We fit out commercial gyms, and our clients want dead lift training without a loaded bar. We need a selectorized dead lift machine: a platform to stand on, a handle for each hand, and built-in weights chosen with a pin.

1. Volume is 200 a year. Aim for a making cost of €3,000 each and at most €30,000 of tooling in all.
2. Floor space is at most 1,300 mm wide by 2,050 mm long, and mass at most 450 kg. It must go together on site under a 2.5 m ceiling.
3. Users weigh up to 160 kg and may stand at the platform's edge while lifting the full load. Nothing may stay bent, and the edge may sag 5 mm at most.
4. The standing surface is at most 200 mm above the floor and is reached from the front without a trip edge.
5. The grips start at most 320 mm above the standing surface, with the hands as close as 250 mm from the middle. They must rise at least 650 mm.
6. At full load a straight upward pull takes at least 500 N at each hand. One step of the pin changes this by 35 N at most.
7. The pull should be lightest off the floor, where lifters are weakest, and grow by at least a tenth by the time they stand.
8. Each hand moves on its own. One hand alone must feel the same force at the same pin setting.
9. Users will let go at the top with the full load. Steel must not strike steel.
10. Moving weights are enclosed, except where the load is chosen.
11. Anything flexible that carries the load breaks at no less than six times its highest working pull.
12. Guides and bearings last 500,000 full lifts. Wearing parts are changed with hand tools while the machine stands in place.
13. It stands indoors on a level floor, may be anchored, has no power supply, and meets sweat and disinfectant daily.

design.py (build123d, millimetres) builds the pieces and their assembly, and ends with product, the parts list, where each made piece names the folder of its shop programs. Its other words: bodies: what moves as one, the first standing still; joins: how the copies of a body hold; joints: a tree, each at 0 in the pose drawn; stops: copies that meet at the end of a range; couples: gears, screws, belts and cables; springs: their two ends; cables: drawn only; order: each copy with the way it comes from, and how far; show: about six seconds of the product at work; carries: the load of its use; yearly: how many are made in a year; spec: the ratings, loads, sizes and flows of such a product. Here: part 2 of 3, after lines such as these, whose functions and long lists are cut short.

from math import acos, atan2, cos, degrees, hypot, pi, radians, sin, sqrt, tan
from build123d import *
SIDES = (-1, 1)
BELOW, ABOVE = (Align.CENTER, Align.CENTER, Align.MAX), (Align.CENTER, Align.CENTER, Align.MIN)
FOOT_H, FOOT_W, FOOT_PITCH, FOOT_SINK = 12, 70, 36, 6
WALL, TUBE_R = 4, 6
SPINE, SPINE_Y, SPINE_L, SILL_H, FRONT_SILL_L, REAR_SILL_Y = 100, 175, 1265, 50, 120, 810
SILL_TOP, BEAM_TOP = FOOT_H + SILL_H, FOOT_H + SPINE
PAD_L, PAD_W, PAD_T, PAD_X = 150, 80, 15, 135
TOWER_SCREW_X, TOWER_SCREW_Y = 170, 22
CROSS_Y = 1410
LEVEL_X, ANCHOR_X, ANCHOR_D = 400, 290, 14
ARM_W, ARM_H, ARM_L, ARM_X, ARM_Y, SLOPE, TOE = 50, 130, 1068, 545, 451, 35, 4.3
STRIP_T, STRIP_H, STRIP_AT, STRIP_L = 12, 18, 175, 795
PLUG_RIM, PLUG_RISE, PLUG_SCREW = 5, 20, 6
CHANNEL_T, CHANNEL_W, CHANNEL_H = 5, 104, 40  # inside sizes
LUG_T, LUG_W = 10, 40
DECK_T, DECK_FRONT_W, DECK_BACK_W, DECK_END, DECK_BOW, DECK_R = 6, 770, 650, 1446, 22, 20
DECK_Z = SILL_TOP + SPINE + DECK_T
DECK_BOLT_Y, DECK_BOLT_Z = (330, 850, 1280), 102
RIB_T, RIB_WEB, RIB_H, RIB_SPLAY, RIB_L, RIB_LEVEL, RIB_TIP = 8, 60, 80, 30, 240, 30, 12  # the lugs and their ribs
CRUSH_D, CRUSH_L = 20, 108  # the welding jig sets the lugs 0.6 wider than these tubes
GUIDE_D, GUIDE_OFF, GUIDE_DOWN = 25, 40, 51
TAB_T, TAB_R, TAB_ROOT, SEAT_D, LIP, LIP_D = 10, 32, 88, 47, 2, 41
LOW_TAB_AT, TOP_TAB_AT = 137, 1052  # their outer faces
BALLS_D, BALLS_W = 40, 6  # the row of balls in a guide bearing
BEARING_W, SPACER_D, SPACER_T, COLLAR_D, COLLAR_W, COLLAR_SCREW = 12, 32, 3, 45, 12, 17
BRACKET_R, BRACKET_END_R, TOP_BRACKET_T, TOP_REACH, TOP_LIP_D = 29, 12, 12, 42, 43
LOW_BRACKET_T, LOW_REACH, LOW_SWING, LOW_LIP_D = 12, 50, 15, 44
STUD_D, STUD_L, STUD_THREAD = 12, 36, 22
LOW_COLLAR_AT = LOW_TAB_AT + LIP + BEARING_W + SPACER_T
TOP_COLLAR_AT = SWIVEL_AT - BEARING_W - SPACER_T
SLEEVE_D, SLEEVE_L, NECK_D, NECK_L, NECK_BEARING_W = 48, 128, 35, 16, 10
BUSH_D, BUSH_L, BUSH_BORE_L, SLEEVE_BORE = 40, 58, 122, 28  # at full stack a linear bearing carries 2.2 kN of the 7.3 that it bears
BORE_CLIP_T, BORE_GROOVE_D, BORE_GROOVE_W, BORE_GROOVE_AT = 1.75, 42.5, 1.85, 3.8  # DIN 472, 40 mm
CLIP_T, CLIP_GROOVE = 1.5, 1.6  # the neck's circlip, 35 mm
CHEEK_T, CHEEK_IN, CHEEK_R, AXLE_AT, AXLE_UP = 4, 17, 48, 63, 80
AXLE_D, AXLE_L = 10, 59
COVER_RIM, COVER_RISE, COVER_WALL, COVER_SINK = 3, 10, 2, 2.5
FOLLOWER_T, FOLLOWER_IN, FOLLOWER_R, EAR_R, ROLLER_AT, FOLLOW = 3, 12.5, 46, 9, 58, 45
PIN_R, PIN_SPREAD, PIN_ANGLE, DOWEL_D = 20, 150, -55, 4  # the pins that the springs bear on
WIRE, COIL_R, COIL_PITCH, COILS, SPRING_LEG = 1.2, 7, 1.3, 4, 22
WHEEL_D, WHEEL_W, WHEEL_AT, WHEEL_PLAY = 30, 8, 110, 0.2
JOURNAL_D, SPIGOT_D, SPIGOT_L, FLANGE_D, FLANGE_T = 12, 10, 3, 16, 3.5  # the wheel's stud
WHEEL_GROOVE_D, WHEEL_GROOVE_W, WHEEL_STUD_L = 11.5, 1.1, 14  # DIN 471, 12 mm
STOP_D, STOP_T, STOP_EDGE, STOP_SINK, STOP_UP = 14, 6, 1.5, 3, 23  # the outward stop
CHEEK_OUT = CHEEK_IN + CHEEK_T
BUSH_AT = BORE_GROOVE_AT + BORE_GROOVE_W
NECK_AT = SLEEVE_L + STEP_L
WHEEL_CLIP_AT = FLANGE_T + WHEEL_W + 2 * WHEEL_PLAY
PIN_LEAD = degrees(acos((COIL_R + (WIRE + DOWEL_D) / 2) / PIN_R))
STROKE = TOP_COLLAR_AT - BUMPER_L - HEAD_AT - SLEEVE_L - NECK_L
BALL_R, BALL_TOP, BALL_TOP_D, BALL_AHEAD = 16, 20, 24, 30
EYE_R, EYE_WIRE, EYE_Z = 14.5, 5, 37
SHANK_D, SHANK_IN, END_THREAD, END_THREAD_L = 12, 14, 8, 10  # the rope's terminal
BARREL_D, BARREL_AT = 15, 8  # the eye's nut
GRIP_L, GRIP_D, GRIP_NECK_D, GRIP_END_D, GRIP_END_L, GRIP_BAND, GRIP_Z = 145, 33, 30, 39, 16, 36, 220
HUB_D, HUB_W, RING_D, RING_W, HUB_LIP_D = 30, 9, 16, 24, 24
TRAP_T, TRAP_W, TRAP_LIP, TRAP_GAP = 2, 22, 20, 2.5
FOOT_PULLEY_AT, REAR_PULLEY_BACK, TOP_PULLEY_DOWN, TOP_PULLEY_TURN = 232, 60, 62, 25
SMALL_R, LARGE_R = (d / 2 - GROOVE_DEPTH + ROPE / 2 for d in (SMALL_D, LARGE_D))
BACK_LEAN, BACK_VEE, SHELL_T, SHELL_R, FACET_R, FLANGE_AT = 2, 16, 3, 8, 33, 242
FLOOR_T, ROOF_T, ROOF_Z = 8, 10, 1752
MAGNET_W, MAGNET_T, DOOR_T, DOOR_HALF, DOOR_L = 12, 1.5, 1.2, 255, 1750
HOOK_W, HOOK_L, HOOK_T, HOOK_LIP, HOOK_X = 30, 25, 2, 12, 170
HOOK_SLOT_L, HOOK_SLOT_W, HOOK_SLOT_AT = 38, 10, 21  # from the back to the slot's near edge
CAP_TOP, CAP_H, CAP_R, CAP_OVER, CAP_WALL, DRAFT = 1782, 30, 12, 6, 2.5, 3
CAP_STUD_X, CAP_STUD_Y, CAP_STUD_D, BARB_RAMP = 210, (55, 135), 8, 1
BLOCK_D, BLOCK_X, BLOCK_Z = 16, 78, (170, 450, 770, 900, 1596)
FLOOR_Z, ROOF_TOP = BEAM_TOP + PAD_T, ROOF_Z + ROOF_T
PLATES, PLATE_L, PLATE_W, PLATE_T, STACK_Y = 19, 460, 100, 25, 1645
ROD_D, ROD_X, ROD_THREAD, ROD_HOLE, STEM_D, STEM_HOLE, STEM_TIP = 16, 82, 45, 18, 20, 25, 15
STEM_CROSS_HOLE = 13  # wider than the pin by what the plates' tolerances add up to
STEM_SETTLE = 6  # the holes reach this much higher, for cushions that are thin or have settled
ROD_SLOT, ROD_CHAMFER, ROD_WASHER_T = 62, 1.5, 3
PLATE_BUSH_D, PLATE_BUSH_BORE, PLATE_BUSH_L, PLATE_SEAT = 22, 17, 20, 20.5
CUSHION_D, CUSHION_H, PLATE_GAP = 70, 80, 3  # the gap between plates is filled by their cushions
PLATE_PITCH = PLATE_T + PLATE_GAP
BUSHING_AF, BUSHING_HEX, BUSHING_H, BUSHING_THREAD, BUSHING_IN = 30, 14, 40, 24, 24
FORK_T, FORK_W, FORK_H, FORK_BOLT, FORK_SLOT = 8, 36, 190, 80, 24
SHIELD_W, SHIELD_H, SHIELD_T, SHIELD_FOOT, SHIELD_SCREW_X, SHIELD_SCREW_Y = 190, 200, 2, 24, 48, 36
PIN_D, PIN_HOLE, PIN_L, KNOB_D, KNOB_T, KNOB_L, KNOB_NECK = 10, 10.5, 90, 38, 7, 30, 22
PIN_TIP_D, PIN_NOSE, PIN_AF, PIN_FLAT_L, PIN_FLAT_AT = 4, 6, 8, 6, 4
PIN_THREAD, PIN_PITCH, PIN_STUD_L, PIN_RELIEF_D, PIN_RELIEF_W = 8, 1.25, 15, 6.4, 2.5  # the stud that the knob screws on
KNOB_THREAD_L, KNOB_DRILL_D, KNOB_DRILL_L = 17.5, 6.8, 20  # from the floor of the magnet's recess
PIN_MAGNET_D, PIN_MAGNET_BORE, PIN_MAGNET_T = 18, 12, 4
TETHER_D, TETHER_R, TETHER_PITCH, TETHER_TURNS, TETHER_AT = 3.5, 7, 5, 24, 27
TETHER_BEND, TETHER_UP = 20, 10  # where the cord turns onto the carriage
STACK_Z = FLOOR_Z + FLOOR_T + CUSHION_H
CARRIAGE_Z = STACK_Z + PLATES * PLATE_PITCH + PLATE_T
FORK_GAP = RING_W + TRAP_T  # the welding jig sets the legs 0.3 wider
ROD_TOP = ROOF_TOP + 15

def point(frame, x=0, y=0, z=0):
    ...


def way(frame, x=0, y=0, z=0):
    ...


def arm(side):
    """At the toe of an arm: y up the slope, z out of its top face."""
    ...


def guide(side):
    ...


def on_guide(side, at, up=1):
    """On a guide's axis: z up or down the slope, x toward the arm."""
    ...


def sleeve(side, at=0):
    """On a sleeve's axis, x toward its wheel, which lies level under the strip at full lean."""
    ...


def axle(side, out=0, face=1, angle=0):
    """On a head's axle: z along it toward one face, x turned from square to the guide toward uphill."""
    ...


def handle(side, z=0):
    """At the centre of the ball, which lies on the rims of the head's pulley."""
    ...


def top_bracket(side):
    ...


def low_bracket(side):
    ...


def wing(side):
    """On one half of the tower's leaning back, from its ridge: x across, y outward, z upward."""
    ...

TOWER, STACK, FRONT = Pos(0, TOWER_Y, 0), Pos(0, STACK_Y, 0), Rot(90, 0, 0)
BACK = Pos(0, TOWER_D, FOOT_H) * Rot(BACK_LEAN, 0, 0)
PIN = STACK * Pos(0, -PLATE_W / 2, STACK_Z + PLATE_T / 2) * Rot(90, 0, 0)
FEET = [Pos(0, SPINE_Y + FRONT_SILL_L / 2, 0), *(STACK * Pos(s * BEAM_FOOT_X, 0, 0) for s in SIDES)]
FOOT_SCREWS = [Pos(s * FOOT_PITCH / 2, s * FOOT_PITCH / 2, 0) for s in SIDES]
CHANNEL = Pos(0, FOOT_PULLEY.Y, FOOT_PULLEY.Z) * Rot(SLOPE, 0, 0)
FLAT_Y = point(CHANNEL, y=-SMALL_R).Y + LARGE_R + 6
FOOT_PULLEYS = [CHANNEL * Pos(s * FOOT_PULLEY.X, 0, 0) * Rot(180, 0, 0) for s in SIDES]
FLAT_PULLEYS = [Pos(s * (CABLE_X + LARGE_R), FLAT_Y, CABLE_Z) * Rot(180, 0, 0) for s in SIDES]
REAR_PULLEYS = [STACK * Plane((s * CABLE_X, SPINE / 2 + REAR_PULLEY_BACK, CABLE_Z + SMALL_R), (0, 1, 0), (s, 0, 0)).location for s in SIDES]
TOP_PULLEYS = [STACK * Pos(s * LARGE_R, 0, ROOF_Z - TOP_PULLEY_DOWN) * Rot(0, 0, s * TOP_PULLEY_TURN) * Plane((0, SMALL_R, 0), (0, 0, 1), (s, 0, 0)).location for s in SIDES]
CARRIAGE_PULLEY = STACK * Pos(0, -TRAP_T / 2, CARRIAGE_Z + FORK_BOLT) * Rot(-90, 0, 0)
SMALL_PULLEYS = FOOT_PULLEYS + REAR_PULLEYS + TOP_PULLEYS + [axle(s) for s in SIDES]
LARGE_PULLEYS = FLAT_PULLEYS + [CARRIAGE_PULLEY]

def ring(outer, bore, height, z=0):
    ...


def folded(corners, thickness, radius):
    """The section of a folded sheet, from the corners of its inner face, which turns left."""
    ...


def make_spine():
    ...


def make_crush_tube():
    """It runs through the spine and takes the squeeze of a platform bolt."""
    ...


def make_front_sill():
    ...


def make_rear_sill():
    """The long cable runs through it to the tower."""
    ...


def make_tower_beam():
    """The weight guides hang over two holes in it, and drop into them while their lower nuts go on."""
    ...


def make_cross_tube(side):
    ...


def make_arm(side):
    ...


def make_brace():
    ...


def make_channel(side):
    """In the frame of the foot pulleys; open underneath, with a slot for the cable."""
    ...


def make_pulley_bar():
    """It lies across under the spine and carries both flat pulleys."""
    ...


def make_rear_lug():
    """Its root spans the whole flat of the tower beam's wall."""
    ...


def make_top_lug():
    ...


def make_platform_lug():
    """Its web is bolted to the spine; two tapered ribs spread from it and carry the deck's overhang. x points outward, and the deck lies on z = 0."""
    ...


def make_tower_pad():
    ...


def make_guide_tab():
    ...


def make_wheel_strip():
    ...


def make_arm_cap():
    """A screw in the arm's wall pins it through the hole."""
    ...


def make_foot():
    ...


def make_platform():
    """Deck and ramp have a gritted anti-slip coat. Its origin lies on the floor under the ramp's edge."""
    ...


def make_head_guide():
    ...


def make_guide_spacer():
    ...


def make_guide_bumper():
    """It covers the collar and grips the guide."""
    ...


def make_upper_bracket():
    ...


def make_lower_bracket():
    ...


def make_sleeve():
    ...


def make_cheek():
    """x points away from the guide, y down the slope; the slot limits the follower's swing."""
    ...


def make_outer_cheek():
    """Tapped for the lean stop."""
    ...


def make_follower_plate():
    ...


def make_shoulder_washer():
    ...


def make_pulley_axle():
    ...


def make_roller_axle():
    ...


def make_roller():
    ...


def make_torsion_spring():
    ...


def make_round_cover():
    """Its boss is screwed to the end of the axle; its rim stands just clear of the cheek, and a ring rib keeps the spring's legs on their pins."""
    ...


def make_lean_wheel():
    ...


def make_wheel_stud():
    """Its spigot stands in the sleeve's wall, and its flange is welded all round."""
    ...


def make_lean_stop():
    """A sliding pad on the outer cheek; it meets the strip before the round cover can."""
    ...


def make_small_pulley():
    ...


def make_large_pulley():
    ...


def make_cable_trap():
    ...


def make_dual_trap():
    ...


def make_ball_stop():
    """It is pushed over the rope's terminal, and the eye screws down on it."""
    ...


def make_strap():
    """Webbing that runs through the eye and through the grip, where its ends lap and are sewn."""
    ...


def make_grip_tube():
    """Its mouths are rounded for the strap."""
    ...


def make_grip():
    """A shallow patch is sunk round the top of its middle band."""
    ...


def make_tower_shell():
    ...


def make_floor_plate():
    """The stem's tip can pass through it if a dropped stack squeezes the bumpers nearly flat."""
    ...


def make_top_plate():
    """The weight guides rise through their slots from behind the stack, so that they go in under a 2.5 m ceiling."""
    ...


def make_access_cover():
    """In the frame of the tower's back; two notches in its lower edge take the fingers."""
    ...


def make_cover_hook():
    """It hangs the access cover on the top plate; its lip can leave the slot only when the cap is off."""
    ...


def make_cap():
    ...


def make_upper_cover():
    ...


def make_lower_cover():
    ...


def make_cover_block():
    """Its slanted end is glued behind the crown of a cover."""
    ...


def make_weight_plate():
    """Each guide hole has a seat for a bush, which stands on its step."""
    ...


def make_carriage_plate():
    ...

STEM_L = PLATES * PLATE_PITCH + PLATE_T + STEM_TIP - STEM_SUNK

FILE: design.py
def make_stem():
    with BuildPart() as part:
        Cylinder(STEM_D / 2, STEM_L, align=ABOVE)
        chamfer(edges().sort_by(Axis.Z)[0], 4)
        with BuildSketch(Plane.XZ):
            with Locations([(0, STEM_TIP + k * PLATE_PITCH + (PLATE_T + STEM_SETTLE) / 2) for k in range(PLATES)]):
                SlotCenterToCenter(STEM_SETTLE, STEM_CROSS_HOLE, rotation=90)
        extrude(amount=STEM_D, both=True, mode=Mode.SUBTRACT)
    return part.part


def make_fork_leg():
    """The slot sets the cable's tension."""
    with BuildPart() as part:
        with BuildSketch():
            Rectangle(FORK_W, FORK_H, align=(Align.CENTER, Align.MIN))
            with Locations((0, FORK_BOLT)):
                SlotCenterToCenter(FORK_SLOT, 10.5, rotation=90, mode=Mode.SUBTRACT)
        extrude(amount=FORK_T / 2, both=True)
    return part.part


def make_fork_top():
    with BuildPart() as part:
        Box(FORK_W, FORK_GAP + FORK_T, FORK_T, align=ABOVE)
    return part.part


def make_shield():
    """It keeps a hand that reaches up through the window off the carriage pulley; its origin lies between its screws."""
    with BuildPart() as part:
        with BuildSketch(Plane.YZ):
            add(folded([(-SHIELD_FOOT / 2, SHIELD_H), (-SHIELD_FOOT / 2, SHIELD_T), (SHIELD_FOOT / 2 - 3, SHIELD_T)], SHIELD_T, SHIELD_T))
        extrude(amount=SHIELD_W / 2, both=True)
        with GridLocations(2 * SHIELD_SCREW_X, 0, 2, 1):
            Hole(6.6 / 2)
    return part.part


def make_guide_bushing():
    with BuildPart() as part:
        with BuildSketch(Plane.XY.offset(BUSHING_H)):
            RegularPolygon(BUSHING_AF / 2, 6, major_radius=False)
        extrude(amount=-BUSHING_HEX)
        Cylinder(BUSHING_AF / 2 - 0.5, BUSHING_H, align=ABOVE)
        Cylinder(BUSHING_THREAD / 2, BUSHING_IN, align=BELOW)
        chamfer(edges().sort_by(Axis.Z)[0], 1)
        add(ring(BUSHING_AF, BUSHING_THREAD - 2.4, 4, -4), mode=Mode.SUBTRACT)
        Hole(ROD_D / 2 + 0.25)
    return part.part


def make_weight_guide():
    """Threaded M16 at the top."""
    with BuildPart() as part:
        Cylinder(ROD_D / 2, ROD_TOP - BEAM_TOP, align=ABOVE)
        chamfer(edges().filter_by(GeomType.CIRCLE), ROD_CHAMFER)
    return part.part


def make_stack_bumper():
    return ring(CUSHION_D, ROD_D + 1, CUSHION_H)


def make_plate_cushion():
    """Two are glued on every plate, round the guides, and catch the plate or carriage above."""
    return ring(CUSHION_D, ROD_HOLE, PLATE_GAP)


def make_weight_pin():
    """Its pointed nose finds the plate's hole. A spanner on its flats draws its shoulder tight in the knob, with thread lock."""
    with BuildPart() as part:
        with Locations((0, 0, PIN_NOSE - PIN_L)):
            Cone(PIN_TIP_D / 2, PIN_D / 2, PIN_NOSE, align=BELOW)
            Cylinder(PIN_D / 2, PIN_L - PIN_NOSE + PIN_MAGNET_T, align=ABOVE)
        Cylinder(PIN_THREAD / 2, PIN_MAGNET_T + PIN_STUD_L, align=ABOVE)
        chamfer(edges().sort_by(Axis.Z)[-1], 1)
        add(ring(PIN_D, PIN_RELIEF_D, PIN_RELIEF_W, PIN_MAGNET_T), mode=Mode.SUBTRACT)
        with Locations([(0, s * (PIN_AF + PIN_D) / 2, -PIN_FLAT_AT) for s in SIDES]):
            Box(PIN_D, PIN_D, PIN_FLAT_L, align=BELOW, mode=Mode.SUBTRACT)
    return part.part


def make_pin_knob():
    """A ring magnet, sunk flush in its neck, holds the pin in the plate."""
    with BuildPart() as part:
        with Locations((0, 0, KNOB_L)):
            Cylinder(KNOB_D / 2, KNOB_T, align=BELOW)
            chamfer(edges().filter_by(GeomType.CIRCLE), 1.5)
        Cylinder(KNOB_NECK / 2, KNOB_L, align=ABOVE)
        with Locations(Rot(180, 0, 0)):
            Hole(PIN_MAGNET_D / 2 + 0.125, PIN_MAGNET_T)
            CounterBoreHole(KNOB_DRILL_D / 2, PIN_THREAD / 2, PIN_MAGNET_T + KNOB_THREAD_L, PIN_MAGNET_T + KNOB_DRILL_L)
    return part.part


# ---- Bought parts

def screw(d, length, head_d, head_h, kind="cap"):
    with BuildPart() as part:
        Cylinder(head_d / 2, head_h, align=ABOVE)
        fillet(edges().sort_by(Axis.Z)[-1], head_h * (0.1 if kind == "cap" else 0.7))
        with BuildSketch(Plane.XY.offset(head_h)):
            RegularPolygon(d * (0.4 if kind == "cap" else 0.3), 6, major_radius=False)
        extrude(amount=-head_h / 2, mode=Mode.SUBTRACT)
        Cylinder(d / 2, length, align=BELOW)
    return part.part


def nut(d, flats, height):
    with BuildPart() as part:
        with BuildSketch():
            RegularPolygon(flats / 2, 6, major_radius=False)
            Circle(d / 2, mode=Mode.SUBTRACT)
        extrude(amount=height)
    return part.part


def hexagon_bolt(d, length, flats, head_h):
    with BuildPart() as part:
        with BuildSketch():
            RegularPolygon(flats / 2, 6, major_radius=False)
        extrude(amount=head_h)
        Cylinder(d / 2, length, align=BELOW)
    return part.part


def stepped(*steps):
    """A round part from (diameter, from z, to z) steps."""
    with BuildPart() as part:
        for d, low, high in steps:
            with Locations((0, 0, low)):
                Cylinder(d / 2, high - low, align=ABOVE)
    return part.part


def circlip(outer, bore, thickness=CLIP_T):
    with BuildPart() as part:
        add(ring(outer, bore, thickness))
        Box(outer, 4, 3 * CLIP_T, align=(Align.MIN, Align.CENTER, Align.CENTER), mode=Mode.SUBTRACT)
    return part.part


def guide_bearing_ring(inner):
    gap = 0 if inner else 0.6
    with BuildPart() as part:
        add(ring(SPACER_D, GUIDE_D, BEARING_W) if inner else ring(SEAT_D, SPACER_D + 0.6, BEARING_W))
        add(ring(BALLS_D + gap, SPACER_D - 1, BALLS_W + gap, (BEARING_W - BALLS_W - gap) / 2), mode=Mode.ADD if inner else Mode.SUBTRACT)
    return part.part


COLLAR_SEAT = Pos(-COLLAR_SCREW, -2.5, COLLAR_W / 2) * Rot(90, 0, 0)


def make_clamp_collar():
    with BuildPart() as part:
        add(ring(COLLAR_D, GUIDE_D, COLLAR_W))
        Box(COLLAR_D, 1.5, COLLAR_W, align=(Align.MAX, Align.CENTER, Align.MIN), mode=Mode.SUBTRACT)
        add(COLLAR_SEAT * stepped((8.8, 0, COLLAR_D), (5.5, -2.5, 0), (5, -COLLAR_D, 0)), mode=Mode.SUBTRACT)
    return part.part


def make_levelling_foot():
    with BuildPart() as part:
        add(stepped((50, 0, 4), (10, 4, 40)))
        with BuildSketch():
            RegularPolygon(17 / 2, 6, major_radius=False)
        extrude(amount=10)
    return part.part


def make_cable_end():
    # The swaging dies leave rings on the shank, which bite into the ball stop
    return stepped((SHANK_D, -SHANK_IN, BARREL_AT), (END_THREAD, BARREL_AT, BARREL_AT + END_THREAD_L))


def make_cable_eye():
    with BuildPart() as part:
        with Locations(Pos(0, 0, EYE_Z) * Rot(0, 90, 0)):
            Torus(EYE_R, EYE_WIRE / 2)
        add(stepped((BARREL_D, BARREL_AT, BALL_TOP + 2)))
        add(stepped((END_THREAD, BARREL_AT, BALL_TOP)), mode=Mode.SUBTRACT)
    return part.part


def make_cap_fastener():
    """Its split barb is ramped both ways: it snaps under the top plate, and a pull of about 10 N draws it out again."""
    height, shank, barb = CAP_TOP - CAP_WALL - ROOF_TOP, CAP_STUD_D - 0.3, CAP_STUD_D + 1
    with BuildPart() as part:
        add(stepped((shank, -ROOF_T, 0), (12, 0, height), (24, height - 2, height)))
        with Locations((0, 0, -ROOF_T - BARB_RAMP)):
            Cone(barb / 2, shank / 2, BARB_RAMP, align=ABOVE)
            Cone(CAP_STUD_D / 2 - 1, barb / 2, 5, align=BELOW)
        Box(5, 2 * CAP_STUD_D, 2 * ROOF_T, align=BELOW, mode=Mode.SUBTRACT)
    return part.part


def make_magnet_strip():
    with BuildPart() as part:
        Box(MAGNET_W, MAGNET_T, DOOR_L - 40, align=(Align.CENTER, Align.MIN, Align.MIN))
    return part.part


FLIP = Rot(180, 0, 0)
FACES = [(s, f) for s in SIDES for f in SIDES]
TRAP_SEAT = RING_W / 2
BLOCKS = [TOWER * Plane((s * BLOCK_X, 0, z), (s, 0, 0), (0, -1, 0)).location for z in BLOCK_Z for s in SIDES]
DECK_BOLTS = [Pos(0, y, DECK_BOLT_Z) * Rot(0, -90, 0) for y in DECK_BOLT_Y]
ARM_CAPS = [arm(s) * Plane((0, ARM_L, -ARM_H / 2), (s, 0, 0), (0, 1, 0)).location for s in SIDES]
TABS = [on_guide(s, at, up) for s in SIDES for at, up in ((LOW_TAB_AT, 1), (TOP_TAB_AT, -1))]

COLLARS = [on_guide(s, at, up) for s in SIDES for at, up in ((LOW_COLLAR_AT, 1), (TOP_COLLAR_AT, -1))]
GUIDE_BEARINGS = [p * Pos(0, 0, LIP) for p in TABS + [top_bracket(s) for s in SIDES]]
STUDS = [top_bracket(s) * Pos(TOP_REACH, 0, TOP_BRACKET_T) for s in SIDES] + [low_bracket(s) * Pos(LOW_REACH, 0, LOW_BRACKET_T) for s in SIDES]
WHEELS = [sleeve(s, WHEEL_AT) * Pos(SLEEVE_D / 2, 0, 0) * Rot(0, 90, 0) for s in SIDES]
STOPS = [axle(s, CHEEK_OUT, s) * Pos(STOP_UP - AXLE_UP, 0, 0) for s in SIDES]
SPRINGS = [axle(s, CHEEK_OUT + WIRE / 2 + 0.1, f, PIN_ANGLE + (PIN_SPREAD if f < 0 else 0)) * Rot(0, 0, PIN_LEAD) for s, f in FACES]

TRAPS = [*(p * Pos(0, 0, TRAP_SEAT) * Rot(0, 0, 90 - s * 45) for s, p in zip(SIDES, FOOT_PULLEYS)),
         *(p * Pos(0, 0, TRAP_SEAT + k * TRAP_T) * Rot(0, 0, -s * a) for s, p in zip(SIDES, REAR_PULLEYS) for k, a in enumerate((0, 90))),
         *(p * Pos(0, 0, TRAP_SEAT + k * TRAP_T) * Rot(0, 0, a) for p in TOP_PULLEYS for k, a in enumerate((-70, 70)))]
DUAL_TRAPS = [p * Pos(0, 0, TRAP_SEAT) * Rot(0, 0, a) for p, a in zip(LARGE_PULLEYS, (45, -45, 0))]
LOCKNUTS = [*(p * Pos(0, 0, TRAP_SEAT + TRAP_T) for p in FOOT_PULLEYS), REAR_PULLEYS[1] * Pos(0, 0, TRAP_SEAT + 2 * TRAP_T),
            CARRIAGE_PULLEY * FLIP * Pos(0, 0, RING_W / 2 + FORK_T + 1), *(p * FLIP * Pos(0, 0, CRUSH_L / 2 + RIB_T) for p in DECK_BOLTS)]
PLATE_PLACES = [STACK * Pos(0, 0, STACK_Z + k * PLATE_PITCH + PLATE_T / 2) for k in range(PLATES)]
HOOK_Z = (ROOF_TOP - point(wing(1), HOOK_X + HOOK_W / 2, -HOOK_SLOT_AT).Z) / cos(radians(BACK_LEAN))

if __name__ == "__main__":
    def copies(piece, places):
        return [place * piece for place in places]

    assembly = Compound(children=[
        Pos(0, SPINE_Y, SILL_TOP + SPINE / 2) * make_spine(),  # Spine-1
        *copies(make_crush_tube(), DECK_BOLTS),  # Crush tube
        Pos(0, SPINE_Y, FOOT_H + SILL_H / 2) * make_front_sill(),  # Front sill-1
        Pos(0, REAR_SILL_Y, FOOT_H + SILL_H / 2) * make_rear_sill(),  # Rear sill-1
        STACK * Pos(0, 0, FOOT_H + SPINE / 2) * make_tower_beam(),  # Tower beam-1
        Pos(0, CROSS_Y, FOOT_H + SILL_H / 2) * make_cross_tube(-1),  # Left cross tube-1
        Pos(0, CROSS_Y, FOOT_H + SILL_H / 2) * make_cross_tube(1),  # Right cross tube-1
        CHANNEL * make_channel(-1),  # Left channel-1
        CHANNEL * make_channel(1),  # Right channel-1
        arm(-1) * make_arm(-1),  # Left arm-1
        arm(1) * make_arm(1),  # Right arm-1
        *copies(make_brace(), map(arm, SIDES)),  # Brace
        *copies(make_guide_tab(), TABS),  # Guide tab
        *copies(make_wheel_strip(), [guide(s) * Pos(s * (GUIDE_OFF - STRIP_T / 2), STRIP_AT, WHEEL_D / 2) for s in SIDES]),  # Wheel strip
        Pos(0, FLAT_Y, SILL_TOP - LUG_T) * make_pulley_bar(),  # Pulley bar-1
        REAR_PULLEYS[0] * Pos(0, 0, -RING_W / 2 - LUG_T) * Rot(0, 0, 180) * make_rear_lug(),  # Rear lug-1
        *copies(make_tower_pad(), [STACK * Rot(0, 0, 90 - s * 90) * Pos(PAD_X, 0, BEAM_TOP) for s in SIDES]),  # Tower pad
        *copies(make_arm_cap(), ARM_CAPS),  # Arm cap
        *copies(screw(4, 8, 7.6, 2.2, "button"), [p * Pos(ARM_W / 2, 0, -PLUG_SCREW) * Rot(0, 90, 0) for p in ARM_CAPS]),  # Arm cap screw
        *copies(make_foot(), FEET),  # Foot
        *copies(nut(8, 14, 6.5), [f * p * Pos(0, 0, FOOT_H + WALL) for f in FEET for p in FOOT_SCREWS]),  # Foot weld nut
        *copies(screw(8, 20, 14, 4.4, "button"), [f * p * Pos(0, 0, FOOT_SINK) * FLIP for f in FEET for p in FOOT_SCREWS]),  # Foot screw
        *copies(nut(10, 17, 8), [Pos(s * LEVEL_X, CROSS_Y, FOOT_H + WALL) for s in SIDES]),  # Levelling weld nut
        *copies(make_levelling_foot(), [Pos(s * LEVEL_X, CROSS_Y, 0) for s in SIDES]),  # Levelling foot
        make_platform(),  # Platform-1
        *copies(make_platform_lug(), [Pos(s * CRUSH_L / 2, y, DECK_Z - DECK_T) * Rot(0, 0, 90 - s * 90) for y in DECK_BOLT_Y for s in SIDES]),  # Platform lug
        *copies(screw(10, 140, 16, 10), [p * Pos(0, 0, CRUSH_L / 2 + RIB_T) for p in DECK_BOLTS]),  # Platform bolt

        *copies(make_head_guide(), [on_guide(s, LOW_TAB_AT - 5) for s in SIDES]),  # Head guide
        *copies(guide_bearing_ring(inner=True), GUIDE_BEARINGS),  # Guide bearing inner
        *copies(guide_bearing_ring(inner=False), GUIDE_BEARINGS),  # Guide bearing outer
        *copies(make_guide_spacer(), [p * Pos(0, 0, BEARING_W) for p in GUIDE_BEARINGS]),  # Guide spacer
        *copies(make_clamp_collar(), COLLARS),  # Clamp collar
        *copies(screw(5, 12, 8.5, 5), [p * COLLAR_SEAT for p in COLLARS]),  # Collar screw
        *copies(make_guide_bumper(), COLLARS),  # Guide bumper
        *copies(make_upper_bracket(), map(top_bracket, SIDES)),  # Upper bracket
        *copies(make_lower_bracket(), map(low_bracket, SIDES)),  # Lower bracket
        *copies(stepped((STUD_D, 0, STUD_L), (10, -STUD_THREAD, 0)), STUDS),  # Cable stud
        *copies(nut(10, 16, 5), [p * Pos(0, 0, -t - 5) for p, t in zip(STUDS, 2 * [TOP_BRACKET_T] + 2 * [LOW_BRACKET_T])]),  # Stud nut

        *copies(make_sleeve(), map(sleeve, SIDES)),  # Sleeve
        *copies(make_cheek(), [axle(s) * Pos(0, 0, -s * (CHEEK_IN + CHEEK_T / 2)) for s in SIDES]),  # Cheek
        *copies(make_outer_cheek(), [axle(s) * Pos(0, 0, s * (CHEEK_IN + CHEEK_T / 2)) for s in SIDES]),  # Outer cheek
        *copies(ring(BUSH_D, GUIDE_D + 0.02, BUSH_L), [sleeve(s, at) for s in SIDES for at in (BUSH_AT, BUSH_BORE_L - BUSH_L)]),  # Linear bearing
        *copies(circlip(BORE_GROOVE_D, BUSH_D - 5, BORE_CLIP_T), [sleeve(s, BUSH_AT - BORE_CLIP_T) for s in SIDES]),  # Inner circlip
        *copies(ring(NECK_D + 5, NECK_D, NECK_BEARING_W), [sleeve(s, NECK_AT) for s in SIDES]),  # Neck bearing inner
        *copies(ring(SEAT_D, NECK_D + 5.6, NECK_BEARING_W), [sleeve(s, NECK_AT) for s in SIDES]),  # Neck bearing outer
        *copies(circlip(NECK_D + 5, NECK_D - 2), [sleeve(s, NECK_AT + NECK_BEARING_W) for s in SIDES]),  # Outer circlip
        *copies(make_lean_stop(), STOPS),  # Lean stop
        *copies(screw(4, 8, 7.6, 2.2, "button"), [p * Pos(0, 0, STOP_T - STOP_SINK) for p in STOPS]),  # Lean stop screw
        *copies(make_wheel_stud(), WHEELS),  # Wheel stud
        *copies(make_lean_wheel(), [p * Pos(0, 0, FLANGE_T + WHEEL_PLAY) for p in WHEELS]),  # Lean wheel
        *copies(circlip(JOURNAL_D + 4, WHEEL_GROOVE_D, 1), [p * Pos(0, 0, WHEEL_CLIP_AT) for p in WHEELS]),  # Wheel circlip
        *copies(make_pulley_axle(), map(axle, SIDES)),  # Pulley axle
        *copies(make_follower_plate(), [axle(s, angle=SLOPE) * Pos(0, 0, f * (FOLLOWER_IN + FOLLOWER_T / 2)) for s, f in FACES]),  # Follower plate
        *copies(make_shoulder_washer(), [axle(s, FOLLOWER_IN + FOLLOWER_T, f) for s, f in FACES]),  # Shoulder washer
        *copies(make_roller_axle(), [axle(s, angle=SLOPE) * Pos(ROLLER_AT, 0, 0) for s in SIDES]),  # Roller axle
        *copies(make_roller(), [axle(s, angle=SLOPE) * Pos(ROLLER_AT, 0, 0) for s in SIDES]),  # Roller
        *copies(screw(5, 10, 9.5, 2.75, "button"), [axle(s, FOLLOWER_IN + FOLLOWER_T, f, SLOPE) * Pos(ROLLER_AT, 0, 0) for s, f in FACES]),  # Roller screw
        *copies(stepped((DOWEL_D, 0, 16)), [axle(s, FOLLOWER_IN, f, PIN_ANGLE) * Pos(PIN_R, 0, 0) for s, f in FACES]),  # Follower pin
        *copies(stepped((DOWEL_D, 0, 12)), [axle(s, CHEEK_IN, f, PIN_ANGLE + PIN_SPREAD) * Pos(PIN_R, 0, 0) for s, f in FACES]),  # Cheek pin
        *copies(make_torsion_spring(), SPRINGS),  # Torsion spring
        *copies(make_round_cover(), [axle(s, CHEEK_OUT, f) for s, f in FACES]),  # Round cover
        *copies(screw(4, 10, 7.6, 2.2, "button"), [axle(s, CHEEK_OUT + COVER_RIM + COVER_RISE - COVER_SINK, f) for s, f in FACES]),  # Round cover screw

        *copies(make_cable_end(), map(handle, SIDES)),  # Cable end
        *copies(make_ball_stop(), map(handle, SIDES)),  # Ball stop
        *copies(make_cable_eye(), map(handle, SIDES)),  # Cable eye
        *copies(make_strap(), map(handle, SIDES)),  # Strap
        *copies(make_grip_tube(), [handle(s, GRIP_Z) * Rot(0, 90, 0) for s in SIDES]),  # Grip tube
        *copies(make_grip(), [handle(s, GRIP_Z) * Rot(0, -90, 0) for s in SIDES]),  # Grip

        *copies(make_small_pulley(), SMALL_PULLEYS),  # Small pulley
        *copies(make_large_pulley(), LARGE_PULLEYS),  # Large pulley
        *copies(ring(RING_D, AXLE_D, RING_W, -RING_W / 2), SMALL_PULLEYS + LARGE_PULLEYS),  # Pulley bearing inner
        *copies(ring(HUB_D, RING_D + 0.6, HUB_W, -HUB_W / 2), SMALL_PULLEYS + LARGE_PULLEYS),  # Pulley bearing outer
        *copies(make_cable_trap(), TRAPS),  # Cable trap
        *copies(make_dual_trap(), DUAL_TRAPS),  # Dual trap
        *copies(screw(10, 45, 16, 10), [p * FLIP * Pos(0, 0, RING_W / 2 + CHANNEL_T) for p in FOOT_PULLEYS]),  # Foot pulley bolt
        *copies(hexagon_bolt(10, 40, 16, 6.4), [p * Pos(0, 0, TRAP_SEAT + TRAP_T) for p in FLAT_PULLEYS]),  # Flat pulley bolt, thread lock
        *copies(screw(10, 40, 16, 10), [p * Pos(0, 0, TRAP_SEAT + 2 * TRAP_T) for p in TOP_PULLEYS]),  # Lug bolt, thread lock
        REAR_PULLEYS[0] * Pos(0, 0, TRAP_SEAT + 2 * TRAP_T) * screw(10, 80, 16, 10),  # Rear pulley bolt-1
        CARRIAGE_PULLEY * Pos(0, 0, TRAP_SEAT + TRAP_T + FORK_T + 1) * screw(10, 60, 16, 10),  # Carriage bolt-1
        *copies(ring(18, 10.5, 1), [CARRIAGE_PULLEY * Pos(0, 0, z) for z in (TRAP_SEAT + TRAP_T + FORK_T, -RING_W / 2 - FORK_T - 1)]),  # Serrated washer
        *copies(nut(10, 16, 11.4), LOCKNUTS),  # Locknut

        TOWER * make_tower_shell(),  # Tower shell-1
        TOWER * Pos(0, 0, FLOOR_Z) * make_floor_plate(),  # Floor plate-1
        TOWER * Pos(0, 0, ROOF_Z) * make_top_plate(),  # Top plate-1
        *copies(make_top_lug(), [p * Pos(0, 0, -RING_W / 2 - LUG_T) for p in TOP_PULLEYS]),  # Top lug
        *copies(hexagon_bolt(12, 20, 18, 7.5), [STACK * Pos(s * TOWER_SCREW_X, f * TOWER_SCREW_Y, FLOOR_Z + FLOOR_T) for s, f in FACES]),  # Tower screw
        STACK * Pos(0, 0, ROOF_Z) * stepped((25, -25, 0), (6, 0, 18)),  # Carriage bumper-1
        STACK * Pos(0, 0, ROOF_TOP) * nut(6, 10, 7),  # Bumper nut-1
        TOWER * FRONT * make_upper_cover(),  # Upper cover-1
        TOWER * FRONT * make_lower_cover(),  # Lower cover-1
        *copies(make_cover_block(), BLOCKS),  # Cover block
        *copies(screw(4.2, 13, 8, 3.5, "pan"), [p * FLIP * Pos(0, 0, SHELL_T) for p in BLOCKS]),  # Cover screw
        *copies(make_magnet_strip(), [TOWER * wing(s) * Pos(s * (FLANGE_AT + MAGNET_W / 2 + 1), 0, 20) for s in SIDES]),  # Magnet strip
        TOWER * BACK * make_access_cover(),  # Access cover-1
        *copies(make_cover_hook(), [TOWER * wing(s) * Pos(s * HOOK_X, MAGNET_T, HOOK_Z) for s in SIDES]),  # Cover hook
        TOWER * Pos(0, 0, CAP_TOP - CAP_H) * make_cap(),  # Cap-1
        *copies(make_cap_fastener(), [TOWER * Pos(s * CAP_STUD_X, y, ROOF_TOP) for s in SIDES for y in CAP_STUD_Y]),  # Cap fastener

        *copies(make_weight_guide(), [STACK * Pos(s * ROD_X, 0, BEAM_TOP) for s in SIDES]),  # Weight guide
        *copies(ring(30, 17, ROD_WASHER_T), [STACK * Pos(s * ROD_X, 0, z) for z in (ROOF_Z - ROD_WASHER_T, ROOF_TOP) for s in SIDES]),  # Guide washer
        *copies(nut(16, 24, 8), [STACK * Pos(s * ROD_X, 0, z) for z in (ROOF_Z - ROD_WASHER_T - 8, ROOF_TOP + ROD_WASHER_T) for s in SIDES]),  # Guide nut

        *copies(make_stack_bumper(), [STACK * Pos(s * ROD_X, 0, FLOOR_Z + FLOOR_T) for s in SIDES]),  # Stack bumper
        *copies(make_weight_plate(), PLATE_PLACES),  # Weight plate

        *copies(ring(PLATE_BUSH_D + 0.1, PLATE_BUSH_BORE, PLATE_BUSH_L), [p * Pos(s * ROD_X, 0, PLATE_T / 2 - PLATE_SEAT) for p in PLATE_PLACES for s in SIDES]),  # Plate bush
        *copies(make_plate_cushion(), [p * Pos(s * ROD_X, 0, PLATE_T / 2) for p in PLATE_PLACES for s in SIDES]),  # Plate cushion
        STACK * Pos(0, 0, CARRIAGE_Z) * make_carriage_plate(),  # Carriage plate-1
        STACK * Pos(0, 0, STACK_Z - STEM_TIP) * make_stem(),  # Stem-1
        *copies(make_fork_leg(), [STACK * Pos(0, s * (FORK_GAP + FORK_T) / 2, CARRIAGE_Z) * Rot(90, 0, 0) for s in SIDES]),  # Fork leg
        STACK * Pos(0, 0, CARRIAGE_Z + FORK_H) * make_fork_top(),  # Fork top-1
        STACK * Pos(0, -SHIELD_SCREW_Y, CARRIAGE_Z) * make_shield(),  # Shield-1
        *copies(screw(6, 12, 10.5, 3.3, "button"), [STACK * Pos(s * SHIELD_SCREW_X, -SHIELD_SCREW_Y, CARRIAGE_Z + SHIELD_T) for s in SIDES]),  # Shield screw
        *copies(make_guide_bushing(), [STACK * Pos(s * ROD_X, 0, CARRIAGE_Z) for s in SIDES]),  # Guide bushing
        PIN * make_weight_pin(),  # Weight pin-1
        PIN * make_pin_knob(),  # Pin knob-1
        PIN * ring(PIN_MAGNET_D, PIN_MAGNET_BORE, PIN_MAGNET_T),  # Pin magnet-1
    ])


# ---- The product

def of(piece, *numbers):
    return [f"{piece}-{k}" for k in numbers]


def every(piece, count):
    return of(piece, *range(1, count + 1))


def pair(piece, k):
    """Both copies on side k."""
    return of(piece, 2 * k - 1, 2 * k)


def joined(how, first, second):
    """Two lists of copies are joined pair by pair; a single copy is joined to all of the other list."""
    return [[a, b, how] for a, b in zip(first * (len(second) // len(first)), second)]


def put(names, source, travel):
    return {"put": names, "from": source, "travel": travel}


def put_each(names, frames, travel, z=1):
    return [put([name], way(frame, z=z), travel) for name, frame in zip(names, frames)]


def made(material, finish, *names):
    return {name: {"folder": name.lower().replace(" ", "_"), "material": material, "finish": finish} for name in names}


def bought(name, finish=None, **more):
    return {"bought": name, **({"finish": finish} if finish else {}), **more}


def thread(male, d, pitch, start, end):
    return {"male": male, "d": d, "pitch": pitch, "from": start, "to": end}


def hinge(name, on, frame, **more):
    return {"name": name, "type": "hinge", "on": on, "moves": name, "at": frame.position, "axis": way(frame, z=1), **more}


def wrap(body, pulley, radius, coming, going, middle):
    """The rope round a pulley: the ways that it runs as it comes, half way round and as it goes."""
    ways = [Vector(w).normalized() for w in (coming, middle, going)]
    normal = way(pulley, z=1) * (1 if ways[0].cross(ways[1]).dot(way(pulley, z=1)) > 0 else -1)
    ways = [ways[0], (ways[0] + ways[1]).normalized(), ways[1], (ways[1] + ways[2]).normalized(), ways[2]]
    return [[body, pulley.position + w.cross(normal).normalized() * radius, w] for w in ways]


def long_cable(k, side, name):
    """From a lower bracket to the bottom of the carriage pulley."""
    down, inward, back, up = way(guide(side), y=-1), Vector(-side, 0, 0), Vector(0, 1, 0), Vector(0, 0, 1)
    rise = point(TOP_PULLEYS[k - 1]) * 2 - Vector(side * LARGE_R, STACK_Y, ROOF_Z - TOP_PULLEY_DOWN) - point(REAR_PULLEYS[k - 1], SMALL_R)
    return [[f"{name} head", point(STUDS[k + 1], z=STUD_L), down],
            *wrap("frame", FOOT_PULLEYS[k - 1], SMALL_R, down, inward, down + inward),
            *wrap("frame", FLAT_PULLEYS[k - 1], LARGE_R, inward, back, inward + back)[::2],
            *wrap("frame", REAR_PULLEYS[k - 1], SMALL_R, back, rise, back + up)[::2],
            *wrap("frame", TOP_PULLEYS[k - 1], SMALL_R, rise, -up, way(Rot(0, 0, side * TOP_PULLEY_TURN), y=-1)),
            *wrap("stack", CARRIAGE_PULLEY, LARGE_R, -up, inward, inward - up)[::2]]


def short_cable(k, side, name):
    down = way(guide(side), y=-1)
    return [[f"{name} upper bracket", point(STUDS[k - 1], z=STUD_L), down],
            *wrap(f"{name} head", axle(side), SMALL_R, down, way(handle(side), 0, 0.1, 1), way(handle(side), 0, -1, 0.4)),
            [f"{name} handle", point(handle(side), z=-SHANK_IN), way(handle(side), z=1)]]


def tether():
    """A coiled cord, with a crimped loop round the pin's neck and another under the head of the left bushing; it leaves loops and coil on their tangents."""
    def arc(body, frame, radius, start, end, pitch=0):
        return [[body, point(frame * Rot(0, 0, a), radius, 0, pitch * (a - start) / 360), way(frame * Rot(0, 0, a), 0, 1, pitch / (2 * pi * radius))]
                for a in range(start, end + 1, 45)]

    neck = PIN * Pos(0, 0, TETHER_R + TETHER_D)
    coil = arc("stack", Plane(point(neck, -TETHER_AT, -TETHER_R), (0, 1, 0), (-1, 0, 0)).location, TETHER_R, 0, 360 * TETHER_TURNS + 180, TETHER_PITCH)
    over = Plane((coil[-1][1].X, coil[-1][1].Y + TETHER_BEND, CARRIAGE_Z + TETHER_UP - TETHER_BEND), (0, -1, 0), (-1, 0, 0)).location
    return [*arc("pin", neck, (KNOB_NECK + TETHER_D) / 2, -225, 90), *coil, *arc("stack", over, TETHER_BEND, 0, 90),
            *arc("stack", STACK * Pos(-ROD_X, 0, CARRIAGE_Z + TETHER_UP), (BUSHING_AF + TETHER_D) / 2, 270, 585)]


UP, DOWN, BEHIND, AHEAD = [0, 0, 1], [0, 0, -1], [0, 1, 0], [0, -1, 0]
STEEL, PAINT, ZINC, COVERS = "mild steel S235", "#d4d6d9 paint", "zinc steel", "#9a9da2 plastic"
PULLEYS = every("Small pulley", 8) + every("Large pulley", 3)
PULLEY_NAMES = [f"{side} {place} pulley" for place in ("foot", "rear", "top", "head", "flat") for side in ("left", "right")] + ["carriage pulley"]
PULLEY_MOUNTS = 6 * ["frame"] + ["left head", "right head", "frame", "frame", "stack"]

pieces = {
    **made(STEEL, PAINT, "Spine", "Front sill", "Rear sill", "Tower beam", "Left cross tube", "Right cross tube", "Left channel", "Right channel",
           "Left arm", "Right arm", "Brace", "Crush tube", "Wheel stud", "Guide tab", "Wheel strip", "Pulley bar", "Rear lug", "Tower pad",
           "Tower shell", "Floor plate", "Top plate", "Top lug", "Sleeve", "Cheek", "Outer cheek"),
    **made("structural steel S355", "#6b6e72 paint", "Platform", "Platform lug"),
    **made(STEEL, "dark grey paint", "Weight plate", "Carriage plate", "Stem", "Fork leg", "Fork top"),
    **made(STEEL, ZINC, "Upper bracket", "Lower bracket", "Follower plate", "Cable trap", "Dual trap", "Shield"),
    **made(STEEL, "chrome", "Weight guide"),
    **made("steel DC01", PAINT, "Access cover", "Cover hook"),
    **made("free-cutting steel 11SMnPb30", ZINC, "Guide spacer", "Pulley axle", "Roller axle", "Weight pin"),
    **made("hardened shaft steel", "chrome", "Head guide"),
    **made("spring steel", "steel", "Torsion spring"),
    **made("aluminium 6061-T6", "aluminium", "Small pulley", "Large pulley", "Grip tube", "Pin knob"),
    **made("ABS", COVERS, "Upper cover", "Lower cover", "Cap", "Cover block", "Round cover", "Arm cap"),
    **made("acetal (POM)", "black plastic", "Shoulder washer", "Roller", "Lean wheel", "Ball stop", "Guide bushing"),
    **made("acetal (POM)", "#dcdcd8 plastic", "Lean stop"),
    **made("rubber NR", "black rubber", "Foot", "Stack bumper", "Plate cushion"),
    **made("rubber NBR", "black rubber", "Guide bumper", "Grip"),
    **made("fabric", "black fabric", "Strap"),
    "Arm cap screw": bought("ISO7380 M4x8"), "Lean stop screw": bought("ISO7380 M4x8"), "Cover screw": bought("TAPPING 4.2x13"), "Foot screw": bought("ISO7380 M8x20"),
    "Roller screw": bought("ISO7380 M5x10"), "Round cover screw": bought("ISO7380 M4x10", "blackened steel"), "Shield screw": bought("ISO7380 M6x12"),
    "Platform bolt": bought("ISO4762 M10x140"), "Foot pulley bolt": bought("ISO4762 M10x45"), "Lug bolt, thread lock": bought("ISO4762 M10x40"),
    "Rear pulley bolt": bought("ISO4762 M10x80"), "Carriage bolt": bought("ISO4762 M10x60"), "Tower screw": bought("ISO4017 M12x20"),
    "Flat pulley bolt, thread lock": bought("ISO4017 M10x40"), "Guide washer": bought("ISO7089 M16"),
    "Locknut": bought("ISO7040 M10"), "Bumper nut": bought("ISO7040 M6"), "Stud nut": bought("ISO4035 M10"), "Guide nut": bought("ISO4035 M16"),
    "Foot weld nut": bought("weld nut DIN 929 M8", PAINT, material=STEEL, threads=[thread(False, 8, 1.25, [0, 0, 0], [0, 0, 6.5])]),
    "Levelling weld nut": bought("weld nut DIN 929 M10", PAINT, material=STEEL, threads=[thread(False, 10, 1.5, [0, 0, 0], [0, 0, 8])]),
    "Serrated washer": bought("serrated lock washer 10.5 x 18", ZINC, material="spring steel"),
    "Follower pin": bought("ISO2338 4x16"), "Cheek pin": bought("ISO2338 4x12"),
    **{f"{name} bearing {race}": bought(unit, "steel") for race in ("inner", "outer") for name, unit in (
        ("Guide", "sealed ball bearing 6005-2RS, 25 x 47 x 12"), ("Neck", "double-row ball bearing 3807-2RS, 35 x 47 x 10"), ("Pulley", "sealed ball bearing 10 x 30 x 9, inner ring 24 wide"))},
    "Linear bearing": bought("self-aligning linear ball bearing SSEM25WW, 25 x 40 x 58, with two wipers, C 6.7 kN, C0 7.3 kN", "steel", grams=130),
    "Plate bush": bought("weight stack bush 17 x 22 x 20", "black plastic", material="acetal (POM)"),
    "Inner circlip": bought("circlip DIN 472 40 x 1.75", "blackened steel", material="spring steel", flexible=True),
    "Outer circlip": bought("inverted circlip AV 35 x 1.5", "blackened steel", material="spring steel", flexible=True),
    "Wheel circlip": bought("circlip DIN 471 12 x 1", "blackened steel", material="spring steel", flexible=True),
    "Clamp collar": bought("clamping shaft collar 25 x 45 x 12", "blackened steel", material="steel C45",
                           threads=[thread(False, 5, 0.8, point(COLLAR_SEAT, z=-3.25), point(COLLAR_SEAT, z=-14))]),
    "Collar screw": bought("ISO4762 M5x12"),
    "Cable stud": bought("swaged stud terminal M10 for 5 mm rope", ZINC, threads=[thread(True, 10, 1.5, [0, 0, 0], [0, 0, -STUD_THREAD])]),
    "Cable end": bought("short swaged stud terminal M8 for 5 mm rope", ZINC, threads=[thread(True, END_THREAD, 1.25, [0, 0, BARREL_AT], [0, 0, BARREL_AT + END_THREAD_L])]),
    "Cable eye": bought("eye nut M8", ZINC, threads=[thread(False, END_THREAD, 1.25, [0, 0, BARREL_AT], [0, 0, BALL_TOP])]),
    "Levelling foot": bought("levelling foot 50 with hexagon 17, M10 x 30", "black rubber", grams=70, threads=[thread(True, 10, 1.5, [0, 0, 10], [0, 0, 40])]),
    "Carriage bumper": bought("rubber buffer 25 x 25 with stud M6 x 18", "black rubber", grams=25, threads=[thread(True, 6, 1, [0, 0, 0], [0, 0, 18])]),
    "Magnet strip": bought("self-adhesive magnet strip 12 x 1.5", "black rubber", grams=120),
    "Cap fastener": bought("releasable push-in fastener with adhesive base, for an 8 mm hole", "black plastic", material="PA6"),
    "Pin magnet": bought("ring magnet 18 x 12 x 4", "nickel", grams=4),
}
pieces["Weight pin"]["threads"] = [thread(True, PIN_THREAD, PIN_PITCH, [0, 0, PIN_MAGNET_T + PIN_RELIEF_W], [0, 0, PIN_MAGNET_T + PIN_STUD_L])]
pieces["Pin knob"]["threads"] = [thread(False, PIN_THREAD, PIN_PITCH, [0, 0, PIN_MAGNET_T], [0, 0, PIN_MAGNET_T + KNOB_THREAD_L])]
pieces["Guide bushing"]["threads"] = [thread(True, BUSHING_THREAD, 1.5, [0, 0, -4], [0, 0, -BUSHING_IN])]
pieces["Carriage plate"]["threads"] = [thread(False, BUSHING_THREAD, 1.5, [s * ROD_X, 0, 0], [s * ROD_X, 0, -PLATE_T]) for s in SIDES]

bodies = {
    "frame": ["Spine-1"],
    # The pin stands in the lowest plate, so all plates rise; with the pin higher, those under it stay on the bumpers
    "stack": ["Carriage plate-1", "Stem-1", "Fork top-1", "Shield-1", "Carriage bolt-1", "Locknut-4", "Dual trap-3", "Pulley bearing inner-11",
              *every("Weight plate", PLATES), *every("Plate bush", 2 * PLATES), *every("Plate cushion", 2 * PLATES),
              *(c for piece in ("Fork leg", "Shield screw", "Guide bushing", "Serrated washer") for c in every(piece, 2))],
    "pin": ["Weight pin-1", "Pin knob-1", "Pin magnet-1"],
    **{name: [pulley, f"Pulley bearing outer-{k}"] for k, (name, pulley) in enumerate(zip(PULLEY_NAMES, PULLEYS), 1)},
}
# Seams are MIG welded, but the cover hooks are spot welded and the weld nuts projection welded.
# Cable eyes and foot, roller, shield and tower screws take thread lock; round cover and lean stop screws and levelling feet have a nylon patch.
joins = [
    *joined("weld", ["Spine-1"], ["Front sill-1", "Rear sill-1", "Pulley bar-1", *every("Crush tube", 3)]),
    *joined("weld", ["Front sill-1"], every("Foot weld nut", 2)),
    *joined("weld", ["Tower beam-1"], ["Rear sill-1", "Rear lug-1", *every("Tower pad", 2), *of("Foot weld nut", 3, 4, 5, 6)]),
    *joined("weld", ["Platform-1"], every("Platform lug", 6)),
    *joined("weld", ["Tower shell-1"], ["Floor plate-1", "Top plate-1"]),
    *joined("weld", ["Top plate-1"], every("Top lug", 2)),
    *joined("weld", ["Access cover-1"], every("Cover hook", 2)),
    *joined("weld", ["Carriage plate-1"], ["Stem-1", *every("Fork leg", 2)]),
    *joined("weld", ["Fork top-1"], every("Fork leg", 2)),
    *joined("glue", ["Lower cover-1"], every("Cover block", 6)),
    *joined("glue", ["Upper cover-1"], of("Cover block", 7, 8, 9, 10)),
    *joined("glue", ["Cap-1"], every("Cap fastener", 4)),
    *joined("snap", ["Top plate-1"], every("Cap fastener", 4)),
    *joined("glue", ["Tower shell-1"], every("Magnet strip", 2)),
    *joined("magnet", ["Access cover-1"], every("Magnet strip", 2)),
    *joined("press", PULLEYS, every("Pulley bearing outer", 11)),  # with retaining compound as well
    *joined("press", every("Guide tab", 4) + every("Upper bracket", 2), every("Guide bearing outer", 6)),
    *joined("rests", ["Floor plate-1"], every("Stack bumper", 2)),
    *(join for k in range(1, PLATES + 1) for join in joined("glue", [f"Weight plate-{k}"], pair("Plate cushion", k))),
    *(join for k in range(2, PLATES + 1) for join in joined("rests", [f"Weight plate-{k}"], pair("Plate cushion", k - 1))),
    *joined("rests", ["Carriage plate-1"], pair("Plate cushion", PLATES)),
    *(join for k in range(1, PLATES + 1) for join in joined("press", [f"Weight plate-{k}"], pair("Plate bush", k))),
    ["Pin knob-1", "Pin magnet-1", "glue"],
]
joints = [
    {"name": "stack", "type": "slide", "on": "frame", "moves": "stack", "at": STACK.position, "axis": UP, "range": [0, STROKE]},
    {"name": "pin", "type": "slide", "on": "stack", "moves": "pin", "at": PIN.position, "axis": AHEAD, "range": [0, PIN_L], "comes_out": True,
     "holds_by": ["Pin magnet-1", "Weight plate-1"]},
]
# The couples are those of a lift with both hands, each of which bears a third of the stack's weight.
# The heads are really independent: one alone lifts the stack half as far. The ropes also turn the pulleys
DRIVE = ["left handle", "left head", "stack", "right head", "right handle"]
couples = [{"follows": b, "drive": a, "ratio": 1, "cable": True} for a, b in zip(DRIVE, DRIVE[1:])]
stops = [{"joint": "stack", "at": 0, "between": ["Weight plate-1", "Stack bumper-1"]}]
springs, cables, arms, heads, handles = [], [], [], [], []
